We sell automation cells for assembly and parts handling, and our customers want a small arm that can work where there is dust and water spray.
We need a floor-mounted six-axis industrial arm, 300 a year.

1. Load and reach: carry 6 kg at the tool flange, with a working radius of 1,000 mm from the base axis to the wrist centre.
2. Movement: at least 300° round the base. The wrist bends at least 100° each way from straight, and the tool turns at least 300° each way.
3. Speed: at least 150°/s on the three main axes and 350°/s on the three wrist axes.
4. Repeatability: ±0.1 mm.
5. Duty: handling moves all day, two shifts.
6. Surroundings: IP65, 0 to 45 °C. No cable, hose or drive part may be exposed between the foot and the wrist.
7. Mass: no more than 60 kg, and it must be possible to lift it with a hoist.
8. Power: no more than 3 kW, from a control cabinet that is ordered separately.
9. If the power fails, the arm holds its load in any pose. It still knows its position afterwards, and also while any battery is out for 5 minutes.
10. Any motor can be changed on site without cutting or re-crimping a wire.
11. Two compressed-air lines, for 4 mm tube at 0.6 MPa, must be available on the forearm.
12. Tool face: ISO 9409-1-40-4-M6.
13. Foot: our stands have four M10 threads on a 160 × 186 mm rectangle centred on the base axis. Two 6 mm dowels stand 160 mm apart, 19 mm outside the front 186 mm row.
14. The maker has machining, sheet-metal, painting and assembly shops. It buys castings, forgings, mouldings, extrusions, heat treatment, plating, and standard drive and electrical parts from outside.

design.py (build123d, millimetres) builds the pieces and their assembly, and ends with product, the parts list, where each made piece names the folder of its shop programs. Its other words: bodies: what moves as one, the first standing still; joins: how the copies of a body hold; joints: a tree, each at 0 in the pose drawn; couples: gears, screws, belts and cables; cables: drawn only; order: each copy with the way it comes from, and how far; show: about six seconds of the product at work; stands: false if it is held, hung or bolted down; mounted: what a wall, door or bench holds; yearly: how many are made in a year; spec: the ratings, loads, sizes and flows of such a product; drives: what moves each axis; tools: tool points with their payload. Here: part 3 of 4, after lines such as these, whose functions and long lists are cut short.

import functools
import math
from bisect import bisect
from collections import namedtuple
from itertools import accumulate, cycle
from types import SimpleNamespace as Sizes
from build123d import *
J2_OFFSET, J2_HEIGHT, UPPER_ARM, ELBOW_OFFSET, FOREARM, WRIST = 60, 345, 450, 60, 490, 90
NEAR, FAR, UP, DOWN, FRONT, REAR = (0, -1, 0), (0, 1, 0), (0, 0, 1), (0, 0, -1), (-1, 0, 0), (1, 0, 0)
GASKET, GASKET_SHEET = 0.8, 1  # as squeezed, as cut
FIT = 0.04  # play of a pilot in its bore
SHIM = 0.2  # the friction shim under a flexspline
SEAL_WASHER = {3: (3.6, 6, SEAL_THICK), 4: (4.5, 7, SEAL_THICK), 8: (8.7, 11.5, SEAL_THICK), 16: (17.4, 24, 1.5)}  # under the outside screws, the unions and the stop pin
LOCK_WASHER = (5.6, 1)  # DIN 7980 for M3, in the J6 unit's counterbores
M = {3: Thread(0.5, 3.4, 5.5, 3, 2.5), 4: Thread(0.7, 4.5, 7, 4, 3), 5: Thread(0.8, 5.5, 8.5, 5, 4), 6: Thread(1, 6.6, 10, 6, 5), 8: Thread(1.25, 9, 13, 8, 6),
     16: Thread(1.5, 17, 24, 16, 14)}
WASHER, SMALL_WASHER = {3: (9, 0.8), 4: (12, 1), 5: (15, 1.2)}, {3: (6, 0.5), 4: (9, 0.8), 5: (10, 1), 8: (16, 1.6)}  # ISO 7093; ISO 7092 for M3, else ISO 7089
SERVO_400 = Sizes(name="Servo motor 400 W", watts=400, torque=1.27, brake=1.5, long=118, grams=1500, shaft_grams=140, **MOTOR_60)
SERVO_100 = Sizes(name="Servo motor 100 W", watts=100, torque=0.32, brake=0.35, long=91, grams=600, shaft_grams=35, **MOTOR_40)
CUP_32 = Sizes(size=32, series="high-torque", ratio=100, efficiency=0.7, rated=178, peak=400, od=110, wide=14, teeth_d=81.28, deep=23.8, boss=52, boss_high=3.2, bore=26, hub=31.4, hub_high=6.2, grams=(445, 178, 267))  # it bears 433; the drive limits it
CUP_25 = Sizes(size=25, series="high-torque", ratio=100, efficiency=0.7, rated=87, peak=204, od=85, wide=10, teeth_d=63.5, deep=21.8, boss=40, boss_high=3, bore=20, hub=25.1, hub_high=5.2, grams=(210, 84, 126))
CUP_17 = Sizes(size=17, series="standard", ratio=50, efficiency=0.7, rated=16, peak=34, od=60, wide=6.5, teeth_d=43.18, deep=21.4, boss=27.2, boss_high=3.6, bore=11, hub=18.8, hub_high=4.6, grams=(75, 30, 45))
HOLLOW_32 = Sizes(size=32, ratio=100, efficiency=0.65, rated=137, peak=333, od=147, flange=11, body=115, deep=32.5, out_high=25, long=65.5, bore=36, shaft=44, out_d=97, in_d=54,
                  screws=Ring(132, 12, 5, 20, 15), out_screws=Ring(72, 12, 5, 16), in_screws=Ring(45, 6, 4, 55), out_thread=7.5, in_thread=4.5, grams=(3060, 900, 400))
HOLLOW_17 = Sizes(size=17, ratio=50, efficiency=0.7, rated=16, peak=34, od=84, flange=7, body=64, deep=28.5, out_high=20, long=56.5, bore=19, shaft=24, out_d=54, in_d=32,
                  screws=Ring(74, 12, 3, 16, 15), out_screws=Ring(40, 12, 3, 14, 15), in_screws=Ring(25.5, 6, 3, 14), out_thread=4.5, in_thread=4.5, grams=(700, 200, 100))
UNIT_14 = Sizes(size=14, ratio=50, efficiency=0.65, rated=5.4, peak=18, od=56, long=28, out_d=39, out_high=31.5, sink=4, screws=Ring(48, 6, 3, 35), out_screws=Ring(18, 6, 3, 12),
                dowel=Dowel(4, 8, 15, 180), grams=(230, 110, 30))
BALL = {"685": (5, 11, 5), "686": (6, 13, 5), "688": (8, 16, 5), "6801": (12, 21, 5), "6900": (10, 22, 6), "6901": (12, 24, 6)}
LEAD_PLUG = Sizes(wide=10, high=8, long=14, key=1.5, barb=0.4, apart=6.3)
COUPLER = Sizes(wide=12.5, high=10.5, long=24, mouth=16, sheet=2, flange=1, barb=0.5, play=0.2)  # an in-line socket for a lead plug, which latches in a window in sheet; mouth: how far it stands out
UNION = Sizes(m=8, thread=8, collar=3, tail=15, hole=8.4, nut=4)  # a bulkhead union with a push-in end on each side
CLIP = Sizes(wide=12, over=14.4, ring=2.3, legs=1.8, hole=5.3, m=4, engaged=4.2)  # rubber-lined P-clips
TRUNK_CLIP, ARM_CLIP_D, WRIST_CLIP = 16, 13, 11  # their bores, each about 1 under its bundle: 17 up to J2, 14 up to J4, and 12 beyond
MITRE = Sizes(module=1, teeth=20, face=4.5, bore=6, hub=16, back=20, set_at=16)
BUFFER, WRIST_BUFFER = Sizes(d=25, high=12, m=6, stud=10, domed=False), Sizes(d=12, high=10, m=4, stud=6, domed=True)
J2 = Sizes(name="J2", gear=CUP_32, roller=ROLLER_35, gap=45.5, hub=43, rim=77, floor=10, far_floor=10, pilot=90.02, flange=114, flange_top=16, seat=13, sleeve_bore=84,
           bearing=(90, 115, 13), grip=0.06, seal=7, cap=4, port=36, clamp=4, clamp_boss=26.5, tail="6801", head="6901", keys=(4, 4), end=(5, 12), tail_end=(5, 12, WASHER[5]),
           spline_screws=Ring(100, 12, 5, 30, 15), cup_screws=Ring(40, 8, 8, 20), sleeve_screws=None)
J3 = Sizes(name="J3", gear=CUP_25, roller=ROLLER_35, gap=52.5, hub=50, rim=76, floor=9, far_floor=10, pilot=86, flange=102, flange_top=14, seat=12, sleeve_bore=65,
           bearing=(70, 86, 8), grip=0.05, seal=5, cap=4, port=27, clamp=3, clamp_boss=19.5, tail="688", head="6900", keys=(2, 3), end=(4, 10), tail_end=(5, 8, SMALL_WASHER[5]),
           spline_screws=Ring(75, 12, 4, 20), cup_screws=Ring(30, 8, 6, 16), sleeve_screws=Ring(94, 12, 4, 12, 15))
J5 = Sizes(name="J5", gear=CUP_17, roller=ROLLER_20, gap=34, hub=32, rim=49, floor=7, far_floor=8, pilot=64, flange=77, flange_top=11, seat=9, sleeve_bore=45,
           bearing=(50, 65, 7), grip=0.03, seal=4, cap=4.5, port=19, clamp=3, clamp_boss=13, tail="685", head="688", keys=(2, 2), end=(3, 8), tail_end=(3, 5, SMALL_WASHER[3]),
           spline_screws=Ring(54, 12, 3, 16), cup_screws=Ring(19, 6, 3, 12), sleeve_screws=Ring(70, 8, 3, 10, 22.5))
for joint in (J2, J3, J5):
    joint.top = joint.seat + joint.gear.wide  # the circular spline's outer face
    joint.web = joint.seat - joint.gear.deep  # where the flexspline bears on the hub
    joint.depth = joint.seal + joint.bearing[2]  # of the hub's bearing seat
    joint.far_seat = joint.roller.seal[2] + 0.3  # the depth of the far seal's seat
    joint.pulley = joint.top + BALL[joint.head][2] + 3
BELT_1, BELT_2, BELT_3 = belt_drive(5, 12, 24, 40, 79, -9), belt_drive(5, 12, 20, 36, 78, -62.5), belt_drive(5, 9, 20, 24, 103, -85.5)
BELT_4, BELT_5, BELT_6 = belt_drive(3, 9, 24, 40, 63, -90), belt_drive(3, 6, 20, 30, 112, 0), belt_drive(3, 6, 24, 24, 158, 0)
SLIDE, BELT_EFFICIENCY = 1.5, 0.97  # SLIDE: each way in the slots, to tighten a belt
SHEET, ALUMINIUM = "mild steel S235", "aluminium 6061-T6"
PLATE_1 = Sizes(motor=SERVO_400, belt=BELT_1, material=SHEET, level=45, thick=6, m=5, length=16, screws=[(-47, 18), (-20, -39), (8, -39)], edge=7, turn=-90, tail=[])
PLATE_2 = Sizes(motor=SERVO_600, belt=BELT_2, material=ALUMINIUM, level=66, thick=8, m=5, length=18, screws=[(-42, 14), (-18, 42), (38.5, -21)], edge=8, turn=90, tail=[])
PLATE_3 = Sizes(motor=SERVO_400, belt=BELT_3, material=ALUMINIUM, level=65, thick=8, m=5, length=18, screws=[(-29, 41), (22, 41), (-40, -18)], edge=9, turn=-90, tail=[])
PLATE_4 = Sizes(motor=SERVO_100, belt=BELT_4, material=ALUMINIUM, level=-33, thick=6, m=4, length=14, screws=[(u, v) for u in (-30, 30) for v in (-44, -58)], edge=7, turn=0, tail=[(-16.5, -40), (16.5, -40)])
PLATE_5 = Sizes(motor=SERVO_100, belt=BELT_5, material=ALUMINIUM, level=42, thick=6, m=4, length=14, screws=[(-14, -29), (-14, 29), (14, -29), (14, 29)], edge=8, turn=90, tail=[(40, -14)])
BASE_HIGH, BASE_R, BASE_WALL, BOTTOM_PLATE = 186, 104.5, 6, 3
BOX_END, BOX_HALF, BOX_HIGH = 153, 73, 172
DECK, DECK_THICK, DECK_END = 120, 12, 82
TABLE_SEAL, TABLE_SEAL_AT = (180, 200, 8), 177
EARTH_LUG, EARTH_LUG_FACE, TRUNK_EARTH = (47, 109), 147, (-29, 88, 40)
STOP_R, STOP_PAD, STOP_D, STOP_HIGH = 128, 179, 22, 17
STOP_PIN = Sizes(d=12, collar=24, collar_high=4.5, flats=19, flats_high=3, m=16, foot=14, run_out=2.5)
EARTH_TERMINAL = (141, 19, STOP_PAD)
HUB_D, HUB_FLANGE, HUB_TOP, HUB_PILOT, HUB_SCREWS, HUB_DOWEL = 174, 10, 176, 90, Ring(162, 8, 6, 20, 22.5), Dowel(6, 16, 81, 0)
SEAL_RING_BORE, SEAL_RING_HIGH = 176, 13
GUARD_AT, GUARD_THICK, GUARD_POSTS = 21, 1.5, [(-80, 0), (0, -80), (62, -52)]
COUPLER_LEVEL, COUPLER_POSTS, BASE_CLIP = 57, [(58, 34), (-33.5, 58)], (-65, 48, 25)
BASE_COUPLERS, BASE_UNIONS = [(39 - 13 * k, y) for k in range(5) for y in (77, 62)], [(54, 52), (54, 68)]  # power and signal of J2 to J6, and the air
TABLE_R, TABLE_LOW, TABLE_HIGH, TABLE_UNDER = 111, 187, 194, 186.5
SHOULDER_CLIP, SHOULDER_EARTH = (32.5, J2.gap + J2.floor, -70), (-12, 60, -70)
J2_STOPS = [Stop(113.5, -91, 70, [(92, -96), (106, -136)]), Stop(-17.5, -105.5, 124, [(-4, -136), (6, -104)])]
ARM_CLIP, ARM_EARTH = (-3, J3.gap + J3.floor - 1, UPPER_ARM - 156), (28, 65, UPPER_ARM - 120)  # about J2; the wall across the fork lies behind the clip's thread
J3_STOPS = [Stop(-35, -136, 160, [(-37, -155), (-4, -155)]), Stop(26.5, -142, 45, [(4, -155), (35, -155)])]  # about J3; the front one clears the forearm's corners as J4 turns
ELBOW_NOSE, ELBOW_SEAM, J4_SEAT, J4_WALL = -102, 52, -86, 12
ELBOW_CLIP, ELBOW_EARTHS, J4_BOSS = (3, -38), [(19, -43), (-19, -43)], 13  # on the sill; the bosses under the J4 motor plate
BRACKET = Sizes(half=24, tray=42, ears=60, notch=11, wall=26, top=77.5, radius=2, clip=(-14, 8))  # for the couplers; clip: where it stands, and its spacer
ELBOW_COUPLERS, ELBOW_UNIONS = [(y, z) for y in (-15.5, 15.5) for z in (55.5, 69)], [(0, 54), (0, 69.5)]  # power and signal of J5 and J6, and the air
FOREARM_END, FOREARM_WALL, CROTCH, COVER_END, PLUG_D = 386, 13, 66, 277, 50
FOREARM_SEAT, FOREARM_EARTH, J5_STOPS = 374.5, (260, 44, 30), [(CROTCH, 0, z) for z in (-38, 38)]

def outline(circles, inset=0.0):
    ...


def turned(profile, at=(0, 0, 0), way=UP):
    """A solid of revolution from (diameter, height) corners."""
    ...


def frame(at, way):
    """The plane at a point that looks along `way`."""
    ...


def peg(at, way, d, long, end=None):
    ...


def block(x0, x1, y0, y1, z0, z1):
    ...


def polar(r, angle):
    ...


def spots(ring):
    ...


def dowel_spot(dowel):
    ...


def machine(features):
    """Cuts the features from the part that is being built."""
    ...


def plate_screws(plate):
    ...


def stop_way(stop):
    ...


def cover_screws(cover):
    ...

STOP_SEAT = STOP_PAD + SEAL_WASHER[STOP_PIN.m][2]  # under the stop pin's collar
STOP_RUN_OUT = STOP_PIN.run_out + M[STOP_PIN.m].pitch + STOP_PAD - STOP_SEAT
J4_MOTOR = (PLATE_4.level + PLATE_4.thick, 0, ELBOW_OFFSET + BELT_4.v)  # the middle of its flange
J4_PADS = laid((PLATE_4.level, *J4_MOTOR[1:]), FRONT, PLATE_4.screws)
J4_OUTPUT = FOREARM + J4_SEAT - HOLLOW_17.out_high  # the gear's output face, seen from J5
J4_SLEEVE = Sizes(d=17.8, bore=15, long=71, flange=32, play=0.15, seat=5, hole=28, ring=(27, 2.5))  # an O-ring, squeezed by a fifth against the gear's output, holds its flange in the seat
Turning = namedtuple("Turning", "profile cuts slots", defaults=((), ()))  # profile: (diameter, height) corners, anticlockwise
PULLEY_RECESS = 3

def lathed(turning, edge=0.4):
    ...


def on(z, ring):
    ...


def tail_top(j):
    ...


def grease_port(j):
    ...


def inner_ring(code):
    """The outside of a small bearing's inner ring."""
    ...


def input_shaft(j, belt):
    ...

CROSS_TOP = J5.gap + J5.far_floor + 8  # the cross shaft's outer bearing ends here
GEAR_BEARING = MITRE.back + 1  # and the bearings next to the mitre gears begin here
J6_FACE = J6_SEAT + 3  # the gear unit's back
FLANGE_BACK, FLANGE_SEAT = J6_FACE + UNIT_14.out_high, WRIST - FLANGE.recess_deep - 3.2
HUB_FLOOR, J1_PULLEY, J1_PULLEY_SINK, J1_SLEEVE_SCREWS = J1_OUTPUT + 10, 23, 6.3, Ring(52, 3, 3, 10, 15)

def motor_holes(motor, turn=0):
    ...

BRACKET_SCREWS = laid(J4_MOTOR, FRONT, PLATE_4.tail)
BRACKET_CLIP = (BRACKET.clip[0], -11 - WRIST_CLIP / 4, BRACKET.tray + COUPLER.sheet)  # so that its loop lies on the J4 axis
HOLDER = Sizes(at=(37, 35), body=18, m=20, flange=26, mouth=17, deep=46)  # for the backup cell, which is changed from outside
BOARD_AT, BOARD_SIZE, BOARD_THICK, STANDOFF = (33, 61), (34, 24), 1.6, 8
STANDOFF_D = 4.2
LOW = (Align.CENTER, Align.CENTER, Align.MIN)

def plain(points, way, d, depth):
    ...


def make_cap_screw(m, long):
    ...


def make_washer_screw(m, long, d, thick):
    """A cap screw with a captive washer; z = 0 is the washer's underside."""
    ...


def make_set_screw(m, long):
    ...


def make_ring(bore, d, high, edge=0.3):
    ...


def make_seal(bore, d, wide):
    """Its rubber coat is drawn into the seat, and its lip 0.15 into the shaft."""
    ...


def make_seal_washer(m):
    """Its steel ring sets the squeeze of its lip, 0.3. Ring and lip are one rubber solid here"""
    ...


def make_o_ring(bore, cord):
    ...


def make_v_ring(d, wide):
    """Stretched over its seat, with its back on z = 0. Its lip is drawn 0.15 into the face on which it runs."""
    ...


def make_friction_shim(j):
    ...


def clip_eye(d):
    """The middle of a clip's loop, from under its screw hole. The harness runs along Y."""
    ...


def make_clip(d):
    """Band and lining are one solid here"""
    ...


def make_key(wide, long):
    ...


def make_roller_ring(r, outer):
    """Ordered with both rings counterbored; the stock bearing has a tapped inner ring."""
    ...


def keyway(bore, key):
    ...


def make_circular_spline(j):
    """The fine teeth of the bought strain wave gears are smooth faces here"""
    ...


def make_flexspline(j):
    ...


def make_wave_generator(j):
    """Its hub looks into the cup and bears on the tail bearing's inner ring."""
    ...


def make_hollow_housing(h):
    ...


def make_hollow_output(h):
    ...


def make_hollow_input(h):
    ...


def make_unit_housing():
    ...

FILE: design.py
def make_unit_output():
    u = UNIT_14
    profile = [(34.2, 1), (35.3, 1), (35.3, 20), (u.out_d - FIT, 20), (u.out_d - FIT, u.out_high), (0, u.out_high), (0, 20), (34.2, 20)]
    return lathed(Turning(profile, [plain(on(u.out_high, u.out_screws), UP, 3, 7.5), plain([(*dowel_spot(u.dowel), u.out_high)], UP, u.dowel.d, u.dowel.long / 2)]), 0.5)


def make_unit_generator():
    profile = [(6, 0), (8, 0), (8, 1), (33.9, 1), (33.9, 7), (14, 7), (14, 14), (6, 14)]
    return lathed(Turning(profile, [plain([(7, 0, 10.5)], REAR, 3, 5)]), 0.3)


def make_lead_plug():
    """One corner is cut off, so it goes in one way only. The cable leaves at the origin, toward +X."""
    p = LEAD_PLUG
    with BuildPart() as plug:
        with BuildSketch(Plane.YZ) as shell:
            Rectangle(p.wide, p.high)
            chamfer(shell.vertices().sort_by_distance((p.wide, p.high, 0))[0], p.key)
        extrude(amount=-p.long)
        with BuildSketch(Plane.XZ):  # the latch
            Polygon((-3, 0), (-7, 0), (-7, p.high / 2), (-3, p.high / 2 + p.barb), align=None)
        extrude(amount=1.5, both=True)
    return plug.part


def make_coupler():
    """Placed as its plug is. It is pushed through its window mouth first, up to its flange."""
    c, plug = COUPLER, make_lead_plug()
    back = -c.mouth - c.sheet
    with BuildPart() as coupler:
        add(block(-c.long, 0, -c.wide / 2, c.wide / 2, -c.high / 2, c.high / 2))
        add(block(back - 2, back, -c.wide / 2, c.wide / 2, -c.high / 2 - c.flange, c.high / 2 + c.flange))
        with BuildSketch(Plane.XZ):  # the latches
            Polygon((-c.mouth, -c.high / 2 - c.barb), (4 - c.mouth, -c.high / 2), (4 - c.mouth, c.high / 2), (-c.mouth, c.high / 2 + c.barb), align=None)
        extrude(amount=2.5, both=True)
        add(plug, mode=Mode.SUBTRACT)
    return coupler.part


def lead_sockets(s):
    """For power and brake, and for the encoder."""
    return [Pos(s.frame / 2 - 1, side * LEAD_PLUG.apart, s.leads - s.long) for side in (-1, 1)]

def make_motor_case(s):
    """Face on z = 0, shaft up; below it the windings, the brake and the encoder, with the two sockets toward +X."""
    socket = make_lead_plug()
    with BuildPart() as case:
        with BuildSketch():
            Rectangle(s.frame, s.frame)
            Circle(s.corner / 2, mode=Mode.INTERSECT)
        extrude(amount=s.encoder_long - s.long)
        with BuildSketch(Plane.XY.offset(-s.flange)):
            with PolarLocations(s.pcd / 2 + 5, 4, 45):
                SlotCenterToCenter(10, M[s.m].head + 1)
        extrude(amount=-s.long, mode=Mode.SUBTRACT)
        with BuildSketch(Plane.XY.offset(-0.5 * s.long)):  # the joint between motor and brake
            Rectangle(s.frame + 2, s.frame + 2)
            Rectangle(s.frame - 1.2, s.frame - 1.2, mode=Mode.SUBTRACT)
        extrude(amount=-1, mode=Mode.SUBTRACT)
        add(turned([(0, -s.long), (s.encoder - 4, -s.long), (s.encoder, 2 - s.long), (s.encoder, s.encoder_long - s.long), (0, s.encoder_long - s.long)]))
        add(block(0, s.frame / 2 - 1, -12.5, 12.5, s.leads - s.long - 5.5, s.leads - s.long + 5.5))
        with Locations(*lead_sockets(s)):
            add(socket, mode=Mode.SUBTRACT)
        Cylinder(s.pilot / 2, s.pilot_high, align=LOW)
        machine([plain([(x, y, 0) for x, y in motor_holes(s)], UP, M[s.m].clear, s.flange), plain([(0, 0, s.pilot_high)], UP, s.shaft + 0.06, s.long - s.encoder_long)])
    return case.part


def make_motor_shaft(s):
    with BuildPart() as shaft:
        add(lathed(Turning([(0, s.pilot_high + s.encoder_long - s.long + 0.1), (s.shaft, s.pilot_high + s.encoder_long - s.long + 0.1), (s.shaft, s.shaft_long), (0, s.shaft_long)])))
        add(keyway(s.shaft - 0.2, s.key) & block(0, 20, -5, 5, s.shaft_long - 21, s.shaft_long - 1))
    return shaft.part


TOOTH = {3: (0.38, 0.8, 1.15, 1.0), 5: (0.57, 1.17, 2.06, 1.6)}  # HTD: pitch line to land, to back; tooth height, half width


def belt_point(b, s, high):
    """The point that lies s along a belt and `high` outside its pitch line; the large pulley is at the origin, the small one on +X."""
    r1, r2, run = b.large * b.pitch / math.tau, b.small * b.pitch / math.tau, b.span * math.cos(b.lean)
    s %= b.teeth * b.pitch
    first = math.pi / 2 - b.lean
    for x, r, sign in ((0, r1, 1), (b.span, r2, -1)):
        wrap = r * (math.pi + 2 * sign * b.lean)
        angle = sign * first + min(s, wrap) / r
        if s < wrap + run or sign < 0:
            along = max(s - wrap, 0)
            return x + (r + high) * math.cos(angle) - along * math.sin(angle), (r + high) * math.sin(angle) + along * math.cos(angle)
        s -= wrap + run


def tooth_angle(b, large):
    """Where a belt tooth lies on that pulley, in degrees."""
    s = b.pitch * (2 if large else round((b.large * b.pitch * (0.5 + b.lean / math.pi) + b.span * math.cos(b.lean)) / b.pitch) + 2)
    x, y = belt_point(b, s, 0)
    return math.degrees(math.atan2(y, x - (0 if large else b.span)))


def make_belt(b):
    land, back, high, half = TOOTH[b.pitch]
    inside = [belt_point(b, k * b.pitch + u * half, -land - v * high) for k in range(b.teeth) for u, v in ((-0.95, 0), (-0.5, 0.95), (0.5, 0.95), (0.95, 0))]
    with BuildPart() as belt:
        with BuildSketch(Plane.XY.offset(1.5)):
            add(Face(outline([(0, 0, b.large * b.pitch / math.tau + back), (b.span, 0, b.small * b.pitch / math.tau + back)]), [Wire.make_polygon(inside)]))
        extrude(amount=b.width)
    return belt.part


def make_pulley(b, teeth, core, cuts=(), key=0, flanges=1):
    """Teeth over a flange on z = 0, on a turned core; a groove lies on +X. With no second flange the belt slides on."""
    land, _, high, half = TOOTH[b.pitch]
    pitch_r = teeth * b.pitch / math.tau
    tip, root = pitch_r - land, pitch_r - land - high - 0.1
    rim = [polar(r, 360 * k / teeth + math.degrees(u * half / pitch_r)) for k in range(teeth) for u, r in ((-1.1, tip), (-0.7, root), (0.7, root), (1.1, tip))]
    with BuildPart() as pulley:
        with BuildSketch(Plane.XY.offset(1)):
            Polygon(*rim, align=None)
        extrude(amount=b.wide - flanges)
        with Locations(*[(0, 0, 0.5), (0, 0, b.wide - 0.5)][:flanges]):
            Cylinder(round(pitch_r + 2), 1)
        for d, low, top in core[1:]:
            add(peg((0, 0, low), UP, d, top - low))
        add(turned(core[0]), mode=Mode.SUBTRACT)
        machine(cuts)
        if key:
            add(keyway(min(d for d, _ in core[0] if d), key), mode=Mode.SUBTRACT)
    return pulley.part


def bored(d, *steps):
    return [(0, -20), *(steps[0] if steps else [(d, -20)]), *(steps[1] if steps else [(d, 30)]), (0, 30)]


def make_motor_pulley(b, s):
    """Keyed, with a set screw in its hub."""
    hub = s.shaft + 10
    return make_pulley(b, b.small, [bored(s.shaft), (hub, -7.5, 0)], [plain([(-hub / 2, 0, -3.75)], FRONT, 4, 6)], s.key, 2)


def make_input_pulley(j, b):
    d, floor, recess = BALL[j.head][0], b.wide - PULLEY_RECESS, WASHER[j.end[0]][0] + 1
    return make_pulley(b, b.large, [bored(d, [(d, -20)], [(d, floor), (recess, floor), (recess, 30)]), (inner_ring(j.head) - 0.1, -2, 0)], (), j.keys[1])


def make_cross_pulley():
    low = CROSS_TOP - J5.gap - J5.pulley
    return make_pulley(BELT_6, BELT_6.large, [bored(6), (14, low + 1, 0), (8, low, low + 1)], [plain([(7, 0, -2)], REAR, 3, 5)], flanges=2)


def make_j1_pulley():
    ring, b = HOLLOW_32.in_screws, BELT_1
    return make_pulley(b, b.large, [bored(39)], [plain(on(b.wide, ring), UP, M[4].clear, b.wide), plain(on(b.wide, ring), UP, 7.6, J1_PULLEY_SINK)], flanges=2)


def make_j4_pulley():
    h, b = HOLLOW_17, BELT_4
    return make_pulley(b, b.large, [bored(h.bore, [(h.in_d, -20), (h.in_d, 1), (h.bore, 1)], [(h.bore, 30)])], [plain(on(b.wide, h.in_screws), UP, M[3].clear, b.wide)])


def make_mitre_gear():
    """The cone's apex is the origin. Involute teeth on the back cone, with 0.12 of backlash."""
    g, slant = MITRE, math.sqrt(0.5)
    cone = g.module * g.teeth / 2 / slant
    base, toe = cone * math.cos(math.radians(20)), 1 - g.face / cone
    involute = lambda r: math.tan(a := math.acos(min(base / r, 1))) - a
    flank = [(r, (math.pi * g.module / 4 - 0.03) / cone + involute(cone) - involute(r)) for r in (cone - 1.6, cone - 0.8, cone - 0.4, cone, cone + 0.5, cone + 1)]
    heel = [Vector((cone + (rise := r * math.cos(a) - cone)) * slant, sign * r * math.sin(a), (cone - rise) * slant) for sign, side in ((1, flank), (-1, flank[::-1])) for r, a in side]
    tooth = Solid.make_loft([Wire.make_polygon(heel), Wire.make_polygon([p * toe for p in heel])], True)
    root = ((cone - 1.25) * slant, (cone + 1.25) * slant)
    with BuildPart() as gear:
        add(turned([(g.bore, root[1] * toe - 0.1), (2 * root[0] * toe - 0.2, root[1] * toe - 0.1), (2 * root[0] + 0.2, root[1] + 0.1), (g.hub, root[1] + 1.4), (g.hub, g.back), (8, g.back), (8, GEAR_BEARING), (g.bore, GEAR_BEARING)]))
        with PolarLocations(0, g.teeth):
            add(tooth)
        machine([plain([(g.hub / 2, 0, g.set_at)], REAR, 3, 6)])
    return gear.part


def socket_flange(s, thick, bore):
    with BuildPart() as flange:
        with BuildSketch():
            RectangleRounded(s.flange, s.flange, (s.flange - s.pitch) / 2)
            Circle(bore / 2, mode=Mode.SUBTRACT)
            with GridLocations(s.pitch, s.pitch, 2, 2):
                Circle(M[3].clear / 2, mode=Mode.SUBTRACT)
        extrude(amount=thick)
    return flange.part


def make_socket(s):
    """Its flange lies on z = 0. Its coupling is a plain thread here"""
    with BuildPart() as socket:
        add(socket_flange(s, 3, s.rear - 2))
        add(turned([(0, -12), (s.rear, -12), (s.rear, 1), (s.barrel, 1), (s.barrel, 13), (s.barrel - 4, 13), (s.barrel - 4, 3), (0, 3)]))
    return socket.part


PLUG_OUTLET = 24


def make_plug(s):
    """Right-angled; its cable leaves toward -X."""
    top = PLUG_OUTLET + s.cable / 2 + 3
    with BuildPart() as plug:
        add(turned([(0, 3), (s.barrel - 4, 3), (s.barrel - 4, 13), (s.barrel, 13), (s.barrel, 8), (s.nut, 8), (s.nut, 15), (s.rear, 16), (s.rear, top - 2), (s.rear - 4, top), (0, top)]))
        add(peg((0, 0, PLUG_OUTLET), FRONT, s.cable + 3.4, 30, s.cable + 3))
    return plug.part


def make_air_union():
    u = UNION
    with BuildPart() as union:
        add(turned([(4, -u.tail), (6.5, -u.tail), (6.5, -u.thread), (u.m, -u.thread), (u.m, 0), (9, 0), (9, u.collar), (4, u.collar)]))
        with BuildSketch():
            RegularPolygon(6, 6, major_radius=False)
            Circle(2, mode=Mode.SUBTRACT)
        extrude(amount=2)
    return union.part


def make_thin_nut():
    with BuildPart() as nut:
        with BuildSketch():
            RegularPolygon(6.5, 6, major_radius=False)
            Circle(4, mode=Mode.SUBTRACT)
        extrude(amount=4)
        add(turned([(0, 0), (13, 0), (15.8, 0.8), (15.8, 3.2), (13, 4), (0, 4)]), mode=Mode.INTERSECT)
    return nut.part


def make_lock_nut():
    with BuildPart() as nut:
        with BuildSketch():
            RegularPolygon(3.5, 6, major_radius=False)
            Circle(2, mode=Mode.SUBTRACT)
        extrude(amount=3.2)
        add(turned([(4, 3.2), (6.6, 3.2), (5.6, 5), (4, 5)]))
    return nut.part


def make_dowel(d, long):
    return make_ring(0, d, long, 0.1 * d)


def make_buffer(b):
    """Polyurethane bonded on a steel disc with a stud, one solid here"""
    with BuildPart() as buffer:
        with BuildSketch(Plane.XZ) as side:
            Polygon((0, -b.stud), (b.m / 2, -b.stud), (b.m / 2, 0), (b.d / 2, 0), (b.d / 2, b.high), (0, b.high), align=None)
            fillet(side.vertices().sort_by_distance((b.d / 2, b.high, 0))[0], b.d / 2 - 0.2 if b.domed else 2)
        revolve(axis=Axis.Z)
    return buffer.part


def make_standoff():
    """Closed on the outside. Its head, which is pressed into the sheet's metal, is left off"""
    return turned([(0, 0), (STANDOFF_D, 0), (STANDOFF_D, STANDOFF), (3, STANDOFF), (3, STANDOFF - 4), (0, STANDOFF - 4)])


def make_cell_holder():
    """A tube for an AA cell, through the panel; z = 0 is under its flange."""
    h, end = HOLDER, -HOLDER.deep - 2
    return turned([(0, end), (h.body, end), (h.body, -10), (h.m, -10), (h.m, 0), (h.flange, 0), (h.flange, 3), (h.m, 3), (h.m, 8), (h.mouth, 8), (h.mouth, 2), (14.7, 2), (14.7, -h.deep), (0, -h.deep)])


def make_holder_cap():
    """With its O-ring and its contact spring, which are left off"""
    h, top = HOLDER, 50.5 - HOLDER.deep
    with BuildPart() as cap:
        add(turned([(14.7, 3), (h.mouth, 3), (h.mouth, 8), (h.m + 2, 8), (h.m + 2, 13), (h.m, 14), (0, 14), (0, top), (14.7, top)]))
        add(block(-1, 1, -h.m, h.m, 12, 15), mode=Mode.SUBTRACT)  # for a coin
    return cap.part


def make_holder_nut():
    with BuildPart() as nut:
        with BuildSketch():
            RegularPolygon(11.5, 6, major_radius=False)
            Circle(HOLDER.m / 2, mode=Mode.SUBTRACT)
        extrude(amount=3)
    return nut.part


def make_cell():
    return turned([(0, 0), (14.5, 0), (14.5, 49.5), (5.5, 49.5), (5.5, 50.5), (0, 50.5)])


def make_fork_plug():
    """A blind grommet for a 6 mm wall, whose hole squeezes its skirt by a fifth; z = 0 is the fork's face."""
    d = PLUG_D + 1.2
    return turned([(d - 6, -8.5), (d - 2.2, -8.5), (d + 1.4, -6.5), (d + 1.4, -6), (d, -6), (d, 0), (d + 5, 0), (d + 4, 1.5), (0, 1.5), (0, -0.5), (d - 6, -0.5)])


def make_earth_tag():
    with BuildPart() as tag:
        with BuildSketch():
            Circle(4)
            with Locations((0, -7)):
                Rectangle(4, 10)
            Circle(2.15, mode=Mode.SUBTRACT)
        extrude(amount=0.8)
    return tag.part


# ================================================================ the parts list, in the order of assembly
PIECES, MAKERS, PLACES, BODIES, JOINS, ORDER, JOINTS, COUPLES, DRIVES = {}, {}, {}, {"base": []}, [], [], [], [], []
CREAM, STEEL = "#ece8d6 paint", "steel C45"
RUBBER = {"material": "rubber NBR", "finish": "black rubber"}
AT_J2 = Vector(-J2_OFFSET, 0, J2_HEIGHT)
AT_J3 = AT_J2 + (0, 0, UPPER_ARM)
AT_J4 = AT_J3 + (0, 0, ELBOW_OFFSET)
AT_J5 = AT_J4 - (FOREARM, 0, 0)
LEADS = {}  # each motor's place, for its cables


def seat(at, way, turn=0):
    return frame(tuple(at), way).location * Rot(0, 0, turn)


def circle(place, z, ring, flip=False):
    return [place * Pos(x, y, z) * Rot(180 * flip, 0, 0) for x, y in spots(ring)]


def copies(name, maker, entry, link, places):
    PIECES.setdefault(name, entry)
    MAKERS.setdefault(name, maker)
    placed = PLACES.setdefault(name, [])
    names = [f"{name}-{len(placed) + k + 1}" for k in range(len(places))]
    placed += places
    BODIES.setdefault(link, []).extend(names)
    return names


def made(name, material, finish, link, *places):
    folder = name.lower().replace(" ", "_")
    return copies(name, globals()["make_" + folder], {"folder": folder, "material": material, "finish": finish}, link, places)


def bought(name, sold_as, maker, link, *places, **more):
    return copies(name, maker, {"bought": sold_as, **more}, link, places)


def steel(grams=None, finish="bright steel"):
    return {"material": "alloy steel", "finish": finish, **({"grams": grams} if grams else {})}


def male(d, pitch, start, end):
    return [{"male": True, "d": d, "pitch": pitch, "from": [0, 0, start], "to": [0, 0, end]}]


def nut(d, pitch, start, end):
    return [{**male(d, pitch, start, end)[0], "male": False}]


def female(points, way, m, deep):
    return [{"male": False, "d": m, "pitch": M[m].pitch, "from": list(p), "to": list(Vector(p) - Vector(way) * deep)} for p in points]


def put(names, way=None, travel=60, steps=ORDER):
    steps.append({"put": names, **({"from": [round(v, 6) for v in way], "travel": travel} if way else {})})
    return names


def outward(place):
    return tuple(Plane(place).z_dir)


def seal_washers(m, link, places, steps=ORDER):
    """Gives the places on top of them."""
    put(bought(f"Seal washer M{m}", "bonded seal M%d, %g x %g x %g, nitrile" % (m, *SEAL_WASHER[m]), lambda: make_seal_washer(m), link, *places, **RUBBER), outward(places[0]), 25, steps)
    return [place * Pos(0, 0, SEAL_WASHER[m][2]) for place in places]


def screws(m, long, link, places, steps=ORDER, washer=None, kind="Cap screw", deep=0):
    """washer: the diameter and thickness of a captive one. deep: how much further the screws have to come."""
    if washer:
        names = bought(f"Washer screw M{m}x{long}, {washer[0]} washer, thread lock", f"socket head cap screw M{m}x{long}, 12.9, with captive washer {washer[0]} x {washer[1]}",
                       lambda: make_washer_screw(m, long, *washer), link, *places, **steel(finish="blackened steel"), threads=male(m, M[m].pitch, 0, washer[1] - long))
    else:
        names = bought(f"{kind} M{m}x{long}, thread lock", f"ISO4762 M{m}x{long}", lambda: make_cap_screw(m, long), link, *places, finish="blackened steel")
    return put(names, outward(places[0]), long + 2 + deep, steps)


def set_screw(m, long, link, place, steps=ORDER, kind="Set screw"):
    return put(bought(f"{kind} M{m}x{long}, thread lock", f"ISO4026 M{m}x{long}", lambda: make_set_screw(m, long), link, place, finish="blackened steel"), outward(place), long + 2, steps)


def pressed(a, b):
    JOINS.append([a[0], b[0], "press"])


def sealed(a, b):
    JOINS.append([a[0], b[0], "glue"])


def dowel(pin, host, link, face, steps):
    """Clocks the next piece. It is pressed in on the bench, over an anvil, so no force goes through a bearing. face: the host's, looking outward."""
    place = face * Pos(*dowel_spot(pin), -pin.long / 2)
    pressed(put(bought(f"Dowel {pin.d}x{pin.long}", f"ISO2338 {pin.d}x{pin.long}", lambda: make_dowel(pin.d, pin.long), link, place), outward(place), pin.long, steps), host)


def buffers(b, link, places):
    for place in places:
        put(bought(f"Buffer {b.d}x{b.high}", f"polyurethane buffer {b.d} x {b.high}, 90 Shore A, on a steel stud M{b.m} x {b.stud}", lambda: make_buffer(b), link, place,
                   material="TPU", finish="#d9d2b4 plastic", threads=male(b.m, M[b.m].pitch, 0, -b.stud)), outward(place), b.stud + 2)


def pitch_buffers(stops, link, at):
    buffers(BUFFER, link, [seat(at + (stop.x, 0, stop.z), stop_way(stop)) for stop in stops])


EARTHS = {}  # each earth tag's link and place, for the earth wire


def earth_tag(name, link, place):
    EARTHS[name] = (link, place)
    return bought("Earth tag", "ring terminal M4, for two wires of 1.5 mm2, tinned copper", make_earth_tag, link, place, material="copper", finish="tin")


def earth_point(link, place, name=None):
    put(earth_tag(name or link, link, place), outward(place), 10)
    screws(4, 6, link, [place * Pos(0, 0, 0.8)], kind="Earth screw")


def clip(d, spacer, link, place, path=None, steps=ORDER, sheet=0):
    """Grips the harness between two joints. Gives the place of its loop. path: its way in, where that isn't straight. sheet: its screw goes through one this thick, into a nut."""
    if spacer:
        put(bought(f"Clip spacer {spacer}", f"aluminium spacer M4 x {spacer}, plain bore", lambda: make_ring(4.3, 8, spacer, 0.2), link, place, material="aluminium", finish="aluminium"), outward(place), 90, steps)
    top = place * Pos(0, 0, spacer)
    band = bought(f"Harness clip {d}", f"P-clip {d} mm, band {CLIP.wide} wide, rubber-lined steel", lambda: make_clip(d), link, top, **steel(8, "black rubber"))
    steps.append({"put": band, "path": path}) if path else put(band, outward(place), 40, steps)
    screws(CLIP.m, round(spacer + CLIP.legs + CLIP.engaged + 2 * sheet), link, [top * Pos(0, 0, CLIP.legs)], steps)
    if sheet:
        under = place * Pos(0, 0, -sheet) * Rot(180, 0, 0)
        put(bought("Clip nut", "ISO10511 M4", make_lock_nut, link, under), outward(under), 10, steps)
    return top * Pos(clip_eye(d))


LEAD_KINDS = {"Power": "6 crimp contacts at 3 mm, 600 V 8.5 A", "Signal": "7 crimp contacts, gold, keyed differently"}
PARTINGS = {}  # on each link: the places of its couplers, and of its air unions


def lead_plug(kind, link, place, socket):
    plug = bought(f"{kind} lead plug", f"keyed cable plug, {LEAD_KINDS[kind]}", make_lead_plug, link, place, material="PA6", finish="white plastic")
    JOINS.append([plug[0], socket[0], "snap"])
    return plug


def air_unions(link, places, steps=ORDER):
    put(bought("Air union", "push-in bulkhead union for 4 mm air tube, M8", make_air_union, link, *places, material="brass", finish="nickel", threads=male(UNION.m, M[UNION.m].pitch, 0, -UNION.thread)),
        outward(places[0]), 20, steps)


def parting(link, sheet, sockets, unions, steps):
    """Couplers and air unions in a sheet. Gives the steps of the plugs."""
    PARTINGS[link], plugs = (sockets, unions), []
    air_unions(link, unions, steps)
    nuts = [place * Pos(0, 0, -COUPLER.sheet) * Rot(180, 0, 0) for place in unions]
    put(bought("Union nut", "ISO4035 M8", make_thin_nut, link, *nuts), outward(nuts[0]), UNION.tail, steps)
    for kind, place in zip(cycle(LEAD_KINDS), sockets):
        mouth = Plane(place).x_dir
        socket = bought(f"{kind} lead coupler", f"keyed in-line socket with panel latches, {LEAD_KINDS[kind]}", make_coupler, link, place, material="PA6", finish="white plastic")
        JOINS.append([put(socket, -mouth, COUPLER.mouth + 4, steps)[0], sheet[0], "snap"])
        put(lead_plug(kind, link, place, socket), mouth, 20, plugs)
    return plugs


def ball_bearing(code, inner_link, outer_link, place):
    """The 2RS kind, with a rubbing lip on both sides, which keeps the gears' grease off the belts. Only its inner ring is tight."""
    d, od, wide = BALL[code]
    return (bought(f"Bearing {code} inner ring", f"BEARING {code}", lambda: make_ring(d, inner_ring(code), wide), inner_link, place),
            bought(f"Bearing {code} outer ring", f"BEARING {code}", lambda: make_ring(inner_ring(code) + 0.1, od, wide), outer_link, place))


def lip_seal(size, link, place):
    return bought("Lip seal %dx%dx%d" % size, "rotary shaft seal %d x %d x %d, slim section, with dust lip, nbr" % size, lambda: make_seal(*size), link, place, **RUBBER)


def hinge(name, on_link, moves, at, axis, span=None):
    JOINTS.append({"name": name, "type": "hinge", "on": on_link, "moves": moves, "at": list(at), "axis": list(axis), **({"range": span} if span else {})})


def axis(name, on_link, moves, at, way, span, gear, generator, flexspline):
    """A driven axis and the wave generator that turns it."""
    hinge(name, on_link, moves, at, way, span)
    hinge(f"{name} input", on_link, f"{name} input", at, way)
    COUPLES.append({"follows": f"{name} input", "drive": name, "ratio": -gear.ratio, "between": [generator[0], flexspline[0]], "unit": True})


def pulley_entry(b, teeth, bore):
    return f"timing pulley HTD {b.pitch}M, {teeth} teeth, {b.width} mm belt, bore {bore}"


def motor_drive(name, link, b, s, face, lead_turn, mount, mount_thick, belt_place, driven, driven_joint, gear, speed, plug_path, hub_out=False):
    """A servo motor with its plate and pulley, built aside. face: the motor's flange, shaft outward. Gives the steps of its belt and of its plugs, which go in once it is screwed down."""
    rotor, steps, out = f"{name} rotor", [], outward(face)
    sold_as = f"AC servo motor {s.frame} frame, {s.watts} W, {s.torque} N m, 3000 rpm, top 6000 rpm, with 24 V power-off brake {s.brake} N m and 17-bit absolute encoder"
    LEADS[name] = (face * Rot(0, 0, lead_turn), s, link)
    centre = belt_place * Pos(b.span, 0, 0) * Rot(0, 0, tooth_angle(b, False))
    wheel = centre * Pos(0, 0, b.wide) * Rot(180, 0, 0) if hub_out else centre
    case = bought(s.name, sold_as, lambda: make_motor_case(s), link, LEADS[name][0], material="aluminium", finish="black paint", grams=s.grams - s.shaft_grams)
    shaft = bought(s.name + " shaft", sold_as, lambda: make_motor_shaft(s), rotor, Plane(face.position, x_dir=Plane(wheel).x_dir, z_dir=out).location, **steel(s.shaft_grams))
    put(case + shaft, steps=steps)
    plugs = [{"put": lead_plug(kind, link, LEADS[name][0] * socket, case), "path": plug_path} for kind, socket in zip(LEAD_KINDS, lead_sockets(s))]
    put(mount, out, 40, steps)
    screws(s.m, (s.flange + mount_thick) // 2 * 2, link, [LEADS[name][0] * Pos(x, y, -s.flange) * Rot(180, 0, 0) for x, y in motor_holes(s)], steps)
    small = put(bought(f"Motor pulley {b.pitch}M {b.small}T {b.width} wide", pulley_entry(b, b.small, s.shaft) + ", keyway", lambda: make_motor_pulley(b, s), rotor, wheel, material="aluminium", finish="aluminium",
                       threads=female([(-s.shaft / 2 - 5, 0, -3.75)], FRONT, 4, 5)), out, 40, steps)
    set_screw(4, 5, rotor, wheel * seat((-s.shaft / 2 - 5, 0, -3.75), FRONT), steps)
    ORDER.append({"group": f"{name} motor", "steps": steps})
    band = bought(f"{name} belt", f"timing belt HTD {b.pitch}M, {b.pitch} mm pitch, {b.width} wide, endless, {b.teeth * b.pitch} long, {b.teeth} teeth", lambda: make_belt(b), link, belt_place,
                  material="rubber", finish="black rubber", flexible=True)
    hinge(rotor, link, rotor, face.position, out)
    COUPLES.append({"follows": rotor, "drive": driven_joint, "between": [small[0], driven[0]], "belt": band[0]})
    given = math.floor(s.torque * b.large / b.small * BELT_EFFICIENCY * gear.ratio * gear.efficiency)
    DRIVES.append({"joint": name, "by": case + shaft, "rated": min(gear.rated, given), "peak": gear.peak, "speed": speed, "brake": True})
    return {"put": band, "in_place": "wound"}, plugs  # the endless belt is hooked on the motor's pulley and slid onto the other, before the plate's screws are tightened


def side_drive(j, name, plate, plate_name, link, at, way, driven, driven_joint, gear, speed, plug_path, with_belt=()):
    """A motor that lies across a link, with its belt under a side cover. with_belt: the steps of a pulley that goes on together with the belt."""
    b = plate.belt
    face = seat(at + (b.u, way[1] * plate.level, b.v), way)
    belt, plugs = motor_drive(name, link, b, plate.motor, face, plate.turn, made(plate_name, plate.material, "aluminium", link, face), plate.thick,
                              seat(at + (0, way[1] * (j.gap + j.pulley), 0), way, b.angle), driven, driven_joint, gear, speed, plug_path)
    put([f"@{name} motor"], way, plate.motor.long + 40)
    screws(plate.m, plate.length, link, [seat(at + (x, way[1] * (plate.level + plate.thick), z), way) for x, z in plate_screws(plate)], washer=SMALL_WASHER[plate.m])
    ORDER.extend([*with_belt, belt, *plugs])
    return face


def hollow_unit(name, h, fixed, moving, place, turn):
    sold_as = f"strain wave reducer, hollow unit {h.size}, {h.ratio} to 1, {h.rated} N m, bore {h.bore}"
    housing = bought(f"{name} reducer housing", sold_as, lambda: make_hollow_housing(h), fixed, place, **steel(h.grams[0], "grey steel"))
    output = bought(f"{name} reducer output", sold_as, lambda: make_hollow_output(h), moving, place, **steel(h.grams[1]), threads=female(on(h.out_high, h.out_screws), UP, h.out_screws.m, h.out_thread))
    shaft = bought(f"{name} reducer input", sold_as, lambda: make_hollow_input(h), f"{name} input", place * Rot(0, 0, turn), **steel(h.grams[2]),
                   threads=female(on(h.out_high + 1 - h.long, h.in_screws), DOWN, h.in_screws.m, h.in_thread))
    return housing, output, shaft


def pitch_joint(j, b, fork_link, hub_link, fork, hub, at, way, span, enters, journal=None):
    """The hub slides between the cheeks; the crossed roller bearing goes in from the far side and the gear from the near side."""
    n, g, r, spin, steps = j.name, j.gear, j.roller, f"{j.name} input", []
    near, far, (d, od, wide) = seat(at + (0, -j.gap, 0), NEAR), seat(at + (0, j.gap, 0), FAR), j.bearing
    up = lambda z: near * Pos(0, 0, z)
    spun = near * Rot(0, 0, b.angle + tooth_angle(b, True))
    put(hub, steps=steps)
    sold_as, middle, floor = f"thin section ball bearing {d} x {od} x {wide}, radial, sealed, C3", (d + od) / 2, up(j.hub - j.gap - j.depth)
    inner = bought(f"{n} ball bearing inner ring", sold_as, lambda: make_ring(d, middle - 3, wide, 0.5), fork_link, floor, **steel())
    outer = bought(f"{n} ball bearing outer ring", sold_as, lambda: make_ring(middle - 2.9, od, wide, 0.5), hub_link, floor, **steel())
    put(inner + outer, NEAR, 30, steps)
    pressed(outer, hub)
    pressed(put(lip_seal((d, od, j.seal), hub_link, up(j.hub - j.gap) * Rot(180, 0, 0)), NEAR, 15, steps), hub)
    ORDER.append({"group": hub_link, "steps": steps})
    put(["@" + hub_link], enters, 170)

    pressed(put(lip_seal(r.seal, fork_link, far * Pos(0, 0, j.far_floor - j.far_seat)), FAR, 40), fork)
    if not journal:
        put(made("Cable liner", "acetal (POM)", "white plastic", hub_link, far * Pos(0, 0, j.hub - j.gap)), FAR, 60)
    sealed(journal() if journal else put(made("Cable bush", STEEL, "nickel", hub_link, far * Pos(0, 0, j.hub - j.gap)), FAR, 50), hub)
    sold_as, floor = f"bolted crossed roller bearing {r.d} x {r.od} x {r.wide}, both rings counterbored, sealed, static {r.static} kN", far * Pos(0, 0, j.far_floor)
    put(bought(f"Crossed roller {r.d} inner ring", sold_as, lambda: make_roller_ring(r, False), hub_link, floor, **steel(r.grams[0]))
        + bought(f"Crossed roller {r.d} outer ring", sold_as, lambda: make_roller_ring(r, True), fork_link, floor, **steel(r.grams[1])), FAR, 40)
    screws(r.outer.m, r.outer.length, fork_link, circle(floor, r.wide - r.sink, r.outer))
    screws(r.inner.m, r.inner.length, hub_link, circle(floor, r.wide - r.sink, r.inner))

    carrier = put(made(f"{n} sleeve", STEEL, "nickel", fork_link, near), NEAR, 60)
    sealed(inner, carrier)  # the nose slides in by hand, so no force goes through the balls; retaining compound, put in the ring's bore, takes up the play
    sealed(carrier, fork)
    if ring := j.sleeve_screws:
        screws(ring.m, ring.length, fork_link, circle(near, j.flange_top, ring))
    put(bought(f"{n} friction shim", f"diamond-coated friction shim {g.bore} x {g.boss} x {SHIM}, friction 0.5", lambda: make_friction_shim(j), hub_link, up(j.web - SHIM), **steel(finish="grey steel")), NEAR, 60)
    sold_as = f"strain wave reducer, {g.series} cup component set {g.size} with a rigid keyed hub, {g.ratio} to 1, {g.rated} N m"
    cup = put(bought(f"{n} flexspline", sold_as, lambda: make_flexspline(j), hub_link, up(j.seat), **steel(g.grams[1])), NEAR, 60)
    put(made(f"{n} flexspline clamp", STEEL, "blackened steel", hub_link, near), NEAR, 60)
    screws(j.cup_screws.m, j.cup_screws.length, hub_link, circle(near, j.web + g.boss_high + j.clamp, j.cup_screws))
    spline = put(bought(f"{n} circular spline", sold_as, lambda: make_circular_spline(j), fork_link, up(j.seat), **steel(g.grams[0], "grey steel")), NEAR, 40)
    sealed(spline, carrier)

    def key(slot, steps):
        long = round(slot.high - slot.low)
        place = spun * Pos(slot.floor, 0, (slot.low + slot.high) / 2) * Rot(0, 90, 0)
        put(bought(f"Key {slot.wide}x{long}", f"parallel key DIN 6885 A {slot.wide} x {slot.wide} x {long}", lambda: make_key(slot.wide, long), spin, place, **steel()), outward(place), 6, steps)

    steps, slots = [], input_shaft(j, b).slots
    shaft = put(made(f"{n} input shaft", STEEL, "bright steel", spin, spun), steps=steps)
    key(slots[0], steps)
    generator = put(bought(f"{n} wave generator", sold_as, lambda: make_wave_generator(j), spin, spun * Pos(0, 0, j.seat), **steel(g.grams[2])), FAR, 35, steps)
    for code, link, z, side in ((j.tail, hub_link, tail_top(j) - BALL[j.tail][2], FAR), (j.head, fork_link, j.top + 1, NEAR)):
        inner, outer = ball_bearing(code, spin, link, up(z))
        put(inner + outer, side, 30, steps)
        pressed(inner, shaft)
    m, long, washer = j.tail_end
    screws(m, long, spin, [up(tail_top(j) - BALL[j.tail][2]) * Rot(180, 0, 0)], steps, washer)
    key(slots[1], steps)
    ORDER.append({"group": spin, "steps": steps})
    put(["@" + spin], NEAR, 60)
    cap = put(made(f"{n} input cap", ALUMINIUM, "aluminium", fork_link, near), NEAR, 40)
    sealed(cap, spline)
    sealed(outer, cap)  # this bearing locates the shaft
    screws(j.spline_screws.m, j.spline_screws.length, fork_link, circle(near, j.top + j.cap, j.spline_screws))
    set_screw(4, 4, fork_link, near * Pos(*grease_port(j), j.top + 5), kind="Grease plug")
    wheel = put(bought(f"{n} pulley", pulley_entry(b, b.large, BALL[j.head][0]) + ", keyway", lambda: make_input_pulley(j, b), spin, spun * Pos(0, 0, j.pulley), material="aluminium", finish="aluminium"), NEAR, 25)
    (m, long), end = j.end, j.pulley + b.wide - PULLEY_RECESS
    screws(m, long, spin, [up(end)], washer=WASHER[m])
    axis(n, fork_link, hub_link, at, way, span, g, generator, cup)
    return wheel


def mitre_set(name, cartridge_name, finish, place, turn, top, link, more):
    """A shaft on two bearings in its cartridge, with a mitre gear at the wrist centre."""
    steps, spun, way = [], place * Rot(0, 0, turn), outward(place)
    back = tuple(-v for v in way)
    cartridge = put(made(cartridge_name, STEEL, finish, "wrist", place), steps=steps)
    shaft = put(made(name, STEEL, "bright steel", link, spun), way, 70, steps)
    for z, side in ((GEAR_BEARING, back), (top - BALL["686"][2], way)):
        inner, outer = ball_bearing("686", link, "wrist", place * Pos(0, 0, z))
        put(inner + outer, side, 25, steps)
        pressed(inner, shaft)
        if side == back:
            sealed(outer, cartridge)
    gear = put(bought("Mitre gear", f"mitre bevel gear, module {MITRE.module}, {MITRE.teeth} teeth, bore {MITRE.bore}, case hardened", make_mitre_gear, link, spun, **steel(),
                      threads=female([(MITRE.hub / 2, 0, MITRE.set_at)], REAR, 3, 5)), back, 15, steps)
    set_screw(3, 4, link, spun * seat((6.5, 0, MITRE.set_at), REAR), steps)
    extra = more(spun, steps)
    ORDER.append({"group": name, "steps": steps})
    put(["@" + name], way, 65)
    return gear, extra, cartridge


def covers(cover, names, gasket_name, link, at):
    rim = cover.joint.rim
    for name, way in zip(names, (NEAR, FAR)):
        low = way[1] * (rim + GASKET / 2) + GASKET_SHEET / 2
        put(made(gasket_name, "rubber NBR", "black rubber", link, seat(at + (0, low, 0), NEAR)), way, 40)
        put(made(name, "aluminium A356", CREAM, link, seat(at + (0, way[1] * (rim + GASKET), 0), way)), way, 40)
        screws(cover.m, cover.length, link, seal_washers(cover.m, link, [seat(at + (x, way[1] * (rim + GASKET + cover.seat), z), way) for x, z in cover_screws(cover)]), kind="Cover screw")


# ---------------------------------------------------------------- J1
floor = Location()
base = put(made("Base", "cast iron", "black paint", "base", floor))
j1_belt = seat((0, 0, J1_PULLEY + BELT_1.wide), DOWN, -BELT_1.angle)
j1_turn = BELT_1.angle - tooth_angle(BELT_1, True)
housing, output, j1_input = hollow_unit("J1", HOLLOW_32, "base", "shoulder", Pos(0, 0, DECK), j1_turn)
put(housing + output + j1_input, UP, 120)
screws(5, HOLLOW_32.screws.length, "base", circle(floor, DECK + HOLLOW_32.flange, HOLLOW_32.screws))
steps = []
hub = put(made("Turntable hub", ALUMINIUM, "aluminium", "shoulder", floor), steps=steps)
dowel(HUB_DOWEL, hub, "shoulder", Pos(0, 0, HUB_TOP), steps)
ORDER.append({"group": "hub", "steps": steps})
put(["@hub"], UP, 60)
screws(5, HOLLOW_32.out_screws.length, "shoulder", circle(floor, HUB_FLOOR, HOLLOW_32.out_screws))
put(made("J1 cable sleeve", "acetal (POM)", "white plastic", "shoulder", Pos(0, 0, HUB_FLOOR)), UP, 170)
screws(3, J1_SLEEVE_SCREWS.length, "shoulder", circle(floor, HUB_FLOOR + 3, J1_SLEEVE_SCREWS))
pressed(put(lip_seal(TABLE_SEAL, "base", seat((0, 0, TABLE_SEAL_AT + TABLE_SEAL[2]), DOWN)), UP, 20), base)  # closed side up, so that no water stands in it
steps = []
shoulder = put(made("Shoulder", "aluminium A356", CREAM, "shoulder", Pos(AT_J2)), steps=steps)
pressed(put(made("Seal ring", "stainless steel 420", "bright steel", "shoulder", Pos(0, 0, TABLE_UNDER - SEAL_RING_HIGH)), DOWN, 20, steps), shoulder)
ORDER.append({"group": "shoulder", "steps": steps})
put(["@shoulder"], UP, 40)
screws(HUB_SCREWS.m, HUB_SCREWS.length, "shoulder", circle(floor, HUB_TOP - HUB_FLANGE, HUB_SCREWS, True), deep=HUB_TOP)
put(made("Pulley spacer", ALUMINIUM, "aluminium", "J1 input", Rot(0, 0, j1_turn)), DOWN, 90)
j1_wheel_at = j1_belt * Rot(0, 0, tooth_angle(BELT_1, True))
wheel = bought("J1 pulley", pulley_entry(BELT_1, BELT_1.large, 39) + ", two flanges, six screw holes", make_j1_pulley, "J1 input", j1_wheel_at, material="aluminium", finish="aluminium")
axis("J1", "base", "shoulder", (0, 0, DECK), UP, [-170, 170], HOLLOW_32, j1_input, output)
plate = made("J1 motor plate", SHEET, "zinc steel", "base", Pos(BELT_1.u, BELT_1.v, PLATE_1.level - PLATE_1.thick))
belt, plugs = motor_drive("J1", "base", BELT_1, SERVO_400, seat((BELT_1.u, BELT_1.v, PLATE_1.level), DOWN), PLATE_1.turn, plate, PLATE_1.thick, j1_belt, wheel, "J1 input", HOLLOW_32, 197,
                          [[0, 16, 0], [0, 0, -12], [70, 0, 0]], hub_out=True)
put(["@J1 motor"], DOWN, 170)
screws(PLATE_1.m, PLATE_1.length, "base", [seat((x, y, PLATE_1.level - PLATE_1.thick), DOWN) for x, y in plate_screws(PLATE_1)], washer=SMALL_WASHER[PLATE_1.m], deep=PLATE_1.level)
put(wheel, DOWN, 45)  # with the belt round it, while the motor is slid in
screws(4, HOLLOW_32.in_screws.length, "J1 input", circle(j1_wheel_at, BELT_1.wide - J1_PULLEY_SINK, HOLLOW_32.in_screws))
ORDER.extend([belt, *plugs])
steps, under = [], COUPLER_LEVEL - COUPLER.sheet
sheet = put(made("Coupler plate", SHEET, "zinc steel", "base", Pos(0, 0, under)), steps=steps)
plugs = parting("base", sheet, [Plane((x, y, under - COUPLER.mouth), x_dir=DOWN, z_dir=REAR).location for x, y in BASE_COUPLERS], [Pos(x, y, COUPLER_LEVEL) for x, y in BASE_UNIONS], steps)
ORDER.append({"group": "coupler plate", "steps": steps})
put(["@coupler plate"], DOWN, 70)
screws(4, 8, "base", [seat((x, y, under), DOWN) for x, y in COUPLER_POSTS], deep=under)
ORDER.extend(plugs)
earth_point("base", seat(TRUNK_EARTH, DOWN, -118), "trunk")

base_eye = clip(TRUNK_CLIP, 0, "base", seat(BASE_CLIP, DOWN, 180))
put(made("Harness guard", SHEET, "zinc steel", "base", Pos(0, 0, GUARD_AT - GUARD_THICK)), DOWN, 30)
screws(4, 8, "base", [seat((x, y, GUARD_AT - GUARD_THICK), DOWN) for x, y in GUARD_POSTS], deep=GUARD_AT)
# The turntable's lug meets this buffer just past either end of J1. It bears the drive's peak; in a crash at full speed the pin's neck bends, which spares the castings, and is renewed.
pin = put(made("Stop pin", "structural steel S355", "zinc steel", "base", *seal_washers(STOP_PIN.m, "base", [Pos(STOP_R, 0, STOP_PAD)])), UP, 30)
PIECES["Stop pin"]["threads"] = male(STOP_PIN.m, M[STOP_PIN.m].pitch, -STOP_PIN.run_out, -STOP_PIN.foot)
PIECES["Base"]["threads"] = female([(STOP_R, 0, STOP_PAD - STOP_RUN_OUT)], UP, STOP_PIN.m, STOP_PAD - STOP_RUN_OUT - BOX_HIGH + BASE_WALL)
pressed(put(made("Stop buffer", "TPU", "black plastic", "base", Pos(STOP_R, 0, STOP_SEAT + STOP_PIN.collar_high)), UP, 30), pin)
screws(4, 8, "base", [Pos(EARTH_TERMINAL)], washer=SMALL_WASHER[4])  # takes the cell's 6 mm2 earth lead

# ---------------------------------------------------------------- J2 and J3
pitch_buffers(J2_STOPS, "shoulder", AT_J2)
arm = made("Upper arm", "aluminium A356", CREAM, "upper arm", Pos(AT_J2))
wheel = pitch_joint(J2, BELT_2, "shoulder", "upper arm", shoulder, arm, AT_J2, NEAR, [-100, 135], UP)
side_drive(J2, "J2", PLATE_2, "J2 motor plate", "shoulder", AT_J2, NEAR, wheel, "J2 input", CUP_32, 175, [[0, 0, 16], [0, 60, 0]])
shoulder_eye = clip(TRUNK_CLIP, 14, "shoulder", seat(AT_J2 + SHOULDER_CLIP, FAR))
earth_point("shoulder", seat(AT_J2 + SHOULDER_EARTH, FAR, 180))
pitch_buffers(J3_STOPS, "upper arm", AT_J3)
elbow = made("Elbow", "aluminium A356", CREAM, "elbow", Pos(AT_J3))
wheel = pitch_joint(J3, BELT_3, "upper arm", "elbow", arm, elbow, AT_J3, FAR, [-70, 195], UP)
side_drive(J3, "J3", PLATE_3, "J3 motor plate", "upper arm", AT_J3, NEAR, wheel, "J3 input", CUP_25, 187, [[0, 0, -15], [0, -8, 0], [-27, 0, 0], [0, 0, 9], [0, 70, 0]])
arm_eye = clip(ARM_CLIP_D, 14, "upper arm", seat(AT_J2 + ARM_CLIP, FAR))
earth_point("upper arm", seat(AT_J2 + ARM_EARTH, FAR, 180))

# ---------------------------------------------------------------- J4
j4_seat, steps = seat(AT_J4 + (J4_SEAT, 0, 0), FRONT), []
j4_belt = seat(AT_J4 + (J4_SEAT + HOLLOW_17.long - HOLLOW_17.out_high - 2, 0, 0), REAR, BELT_4.angle)
j4_wheel_at = j4_belt * Rot(0, 0, tooth_angle(BELT_4, True))
housing, output, j4_input = hollow_unit("J4", HOLLOW_17, "elbow", "forearm", j4_seat, -BELT_4.angle - tooth_angle(BELT_4, True))
put(housing + output + j4_input, steps=steps)
wheel = put(bought("J4 pulley", pulley_entry(BELT_4, BELT_4.large, HOLLOW_17.bore) + ", six screw holes", make_j4_pulley, "J4 input", j4_wheel_at, material="aluminium", finish="aluminium"), REAR, 15, steps)
screws(3, HOLLOW_17.in_screws.length, "J4 input", circle(j4_wheel_at, BELT_4.wide, HOLLOW_17.in_screws), steps)
ORDER.append({"group": "J4 reducer", "steps": steps})
put(["@J4 reducer"], FRONT, 80)
screws(3, HOLLOW_17.screws.length, "elbow", circle(j4_seat, HOLLOW_17.flange, HOLLOW_17.screws))
sealed(housing, elbow)
V_RING_WIDE = 7  # as fitted, between the heads of the gear's screws and the forearm's end face
pressed(put(bought("V-ring 65", f"V-ring, type A, for shafts of 63 to 68 mm, {V_RING_WIDE} wide as fitted, nitrile", lambda: make_v_ring(HOLLOW_17.body - FIT, V_RING_WIDE), "elbow",
                   j4_seat * Pos(0, 0, FOREARM + J4_SEAT - FOREARM_END - V_RING_WIDE), **RUBBER), FRONT, 20), housing)
axis("J4", "elbow", "forearm", AT_J4 + (J4_SEAT, 0, 0), FRONT, [-200, 200], HOLLOW_17, j4_input, output)
face, steps = seat(AT_J3 + J4_MOTOR, FRONT), []
put(made("J4 motor plate", PLATE_4.material, "aluminium", "elbow", face), steps=steps)
bracket = put(made("Coupler bracket", SHEET, "zinc steel", "elbow", Pos(AT_J3)), REAR, 20, steps)
screws(4, 8, "elbow", [seat(AT_J3 + at + (COUPLER.sheet, 0, 0), REAR) for at in BRACKET_SCREWS], steps)
wrist_eye = clip(WRIST_CLIP, BRACKET.clip[1], "elbow", seat(AT_J3 + BRACKET_CLIP, UP, -90), steps=steps, sheet=COUPLER.sheet)
ORDER.append({"group": "J4 motor mount", "steps": steps})
belt, plugs = motor_drive("J4", "elbow", BELT_4, SERVO_100, face, PLATE_4.turn, ["@J4 motor mount"], PLATE_4.thick, j4_belt, wheel, "J4 input", HOLLOW_17, 400, [[0, 15, 0], [60, 0, 0]], hub_out=True)
steps = ORDER[-1]["steps"]
plugs += parting("elbow", bracket, [Pos(AT_J3 + (BRACKET.wall + COUPLER.sheet + COUPLER.mouth, y, z)) for y, z in ELBOW_COUPLERS], [seat(AT_J3 + (BRACKET.wall, y, z), FRONT, 90) for y, z in ELBOW_UNIONS], steps)
steps.append(belt)  # this belt rides in on the motor's pulley, and slides onto the other; a spring balance pulls the motor down while the screws are tightened
put(["@J4 motor"], REAR, SERVO_100.long + 40)
screws(PLATE_4.m, PLATE_4.length, "elbow", [seat(AT_J3 + at + (PLATE_4.thick, 0, 0), REAR) for at in J4_PADS], washer=SMALL_WASHER[PLATE_4.m], deep=ELBOW_SEAM - J4_MOTOR[0])
ORDER.extend(plugs)
for name, at in zip(("elbow", "wrist"), ELBOW_EARTHS):
    earth_point("elbow", seat(AT_J3 + (ELBOW_SEAM, *at), REAR, 180), name)
elbow_eye = clip(ARM_CLIP_D, 8, "elbow", seat(AT_J3 + (ELBOW_SEAM, *ELBOW_CLIP), REAR, -90))
steps = []
forearm = put(made("Forearm", "aluminium A356", CREAM, "forearm", Pos(AT_J5)), steps=steps)
flange_at = seat(AT_J5 + (J4_OUTPUT - J4_SLEEVE.seat + 3, 0, 0), FRONT)
put(made("J4 cable sleeve", "acetal (POM)", "white plastic", "forearm", flange_at), REAR, 15, steps)
put(bought("O-ring %gx%g" % J4_SLEEVE.ring, "O-ring %g x %g, nitrile, 70 Shore A" % J4_SLEEVE.ring, lambda: make_o_ring(*J4_SLEEVE.ring), "forearm", flange_at * Pos(0, 0, (3 - J4_SLEEVE.seat) / 2), **RUBBER),
    REAR, J4_SLEEVE.long + 5, steps)
ORDER.append({"group": "forearm", "steps": steps})
put(["@forearm"], FRONT, J4_SLEEVE.long + 10)  # the sleeve leads it onto the gear's pilot
inside = seat(AT_J5 + (FOREARM_SEAT, 0, 0), REAR) * Rot(180, 0, 0)
screws(3, HOLLOW_17.out_screws.length, "forearm", circle(inside, 0, HOLLOW_17.out_screws), washer=SMALL_WASHER[3])
sealed(output, forearm)
plug = put(bought("Fork plug", f"blind rubber grommet {PLUG_D}, for a 6 mm wall", make_fork_plug, "forearm", seat(AT_J5 + (CROTCH, 0, 0), FRONT), material="rubber NBR", finish="grey rubber"), FRONT, 15)
JOINS.append([plug[0], forearm[0], "snap"])
buffers(WRIST_BUFFER, "forearm", [seat(AT_J5 + at, FRONT) for at in J5_STOPS])

# ---------------------------------------------------------------- J5 and J6
wrist_down, cross = seat(AT_J5, DOWN), {}
UNIT_NAME = f"strain wave reducer, cup unit {UNIT_14.size} with crossed roller bearing, {UNIT_14.ratio} to 1, {UNIT_14.rated} N m"


def cross_journal():
    cross["gear"], cross["place"], cartridge = mitre_set("J6 cross shaft", "Cross shaft cartridge", "nickel", seat(AT_J5, FAR), tooth_angle(BELT_6, True), CROSS_TOP, "J6 cross", lambda spun, steps: spun)
    return cartridge


def j6_generator(spun, steps):
    plug = put(bought("J6 wave generator", UNIT_NAME, make_unit_generator, "J6 input", spun * Pos(0, 0, J6_FACE), **steel(UNIT_14.grams[2]), threads=female([(7, 0, 10.5)], REAR, 3, 4)), DOWN, 20, steps)
    set_screw(3, 4, "J6 input", spun * seat((6.5, 0, J6_FACE + 10.5), REAR), steps)
    return plug


wrist = made("Wrist body", "aluminium A356", CREAM, "wrist", Pos(AT_J5))
wheel = pitch_joint(J5, BELT_5, "forearm", "wrist", forearm, wrist, AT_J5, FAR, [-30, 210], FRONT, cross_journal)
side_drive(J5, "J5", PLATE_5, "Wrist motor plate", "forearm", AT_J5, NEAR, wheel, "J5 input", CUP_17, 400, [[0, 0, 16], [0, 70, 0]])
pinion, generator, cartridge = mitre_set("J6 pinion shaft", "Pinion cartridge", "blackened steel", wrist_down, 180 / MITRE.teeth - tooth_angle(BELT_6, True), J6_FACE, "J6 input", j6_generator)
unit_at = wrist_down * Pos(0, 0, J6_FACE)
output = bought("J6 reducer output", UNIT_NAME, make_unit_output, "flange", unit_at, **steel(UNIT_14.grams[1]), threads=female(on(UNIT_14.out_high, UNIT_14.out_screws), UP, 3, 7.5))
housing = bought("J6 reducer housing", UNIT_NAME, make_unit_housing, "wrist", unit_at, **steel(UNIT_14.grams[0], "grey steel"))
steps = []
put(housing + output, steps=steps)
dowel(UNIT_14.dowel, output, "flange", unit_at * Pos(0, 0, UNIT_14.out_high), steps)
ORDER.append({"group": "J6 unit", "steps": steps})
put(["@J6 unit"], DOWN, 30)
sealed(cartridge, wrist)
sealed(housing, cartridge)
screws(3, UNIT_14.screws.length, "wrist", circle(unit_at, UNIT_14.long - UNIT_14.sink, UNIT_14.screws), washer=LOCK_WASHER)
put(made("Tool flange", STEEL, "nickel", "flange", wrist_down), DOWN, 15)
screws(3, UNIT_14.out_screws.length, "flange", circle(wrist_down, FLANGE_SEAT, UNIT_14.out_screws))
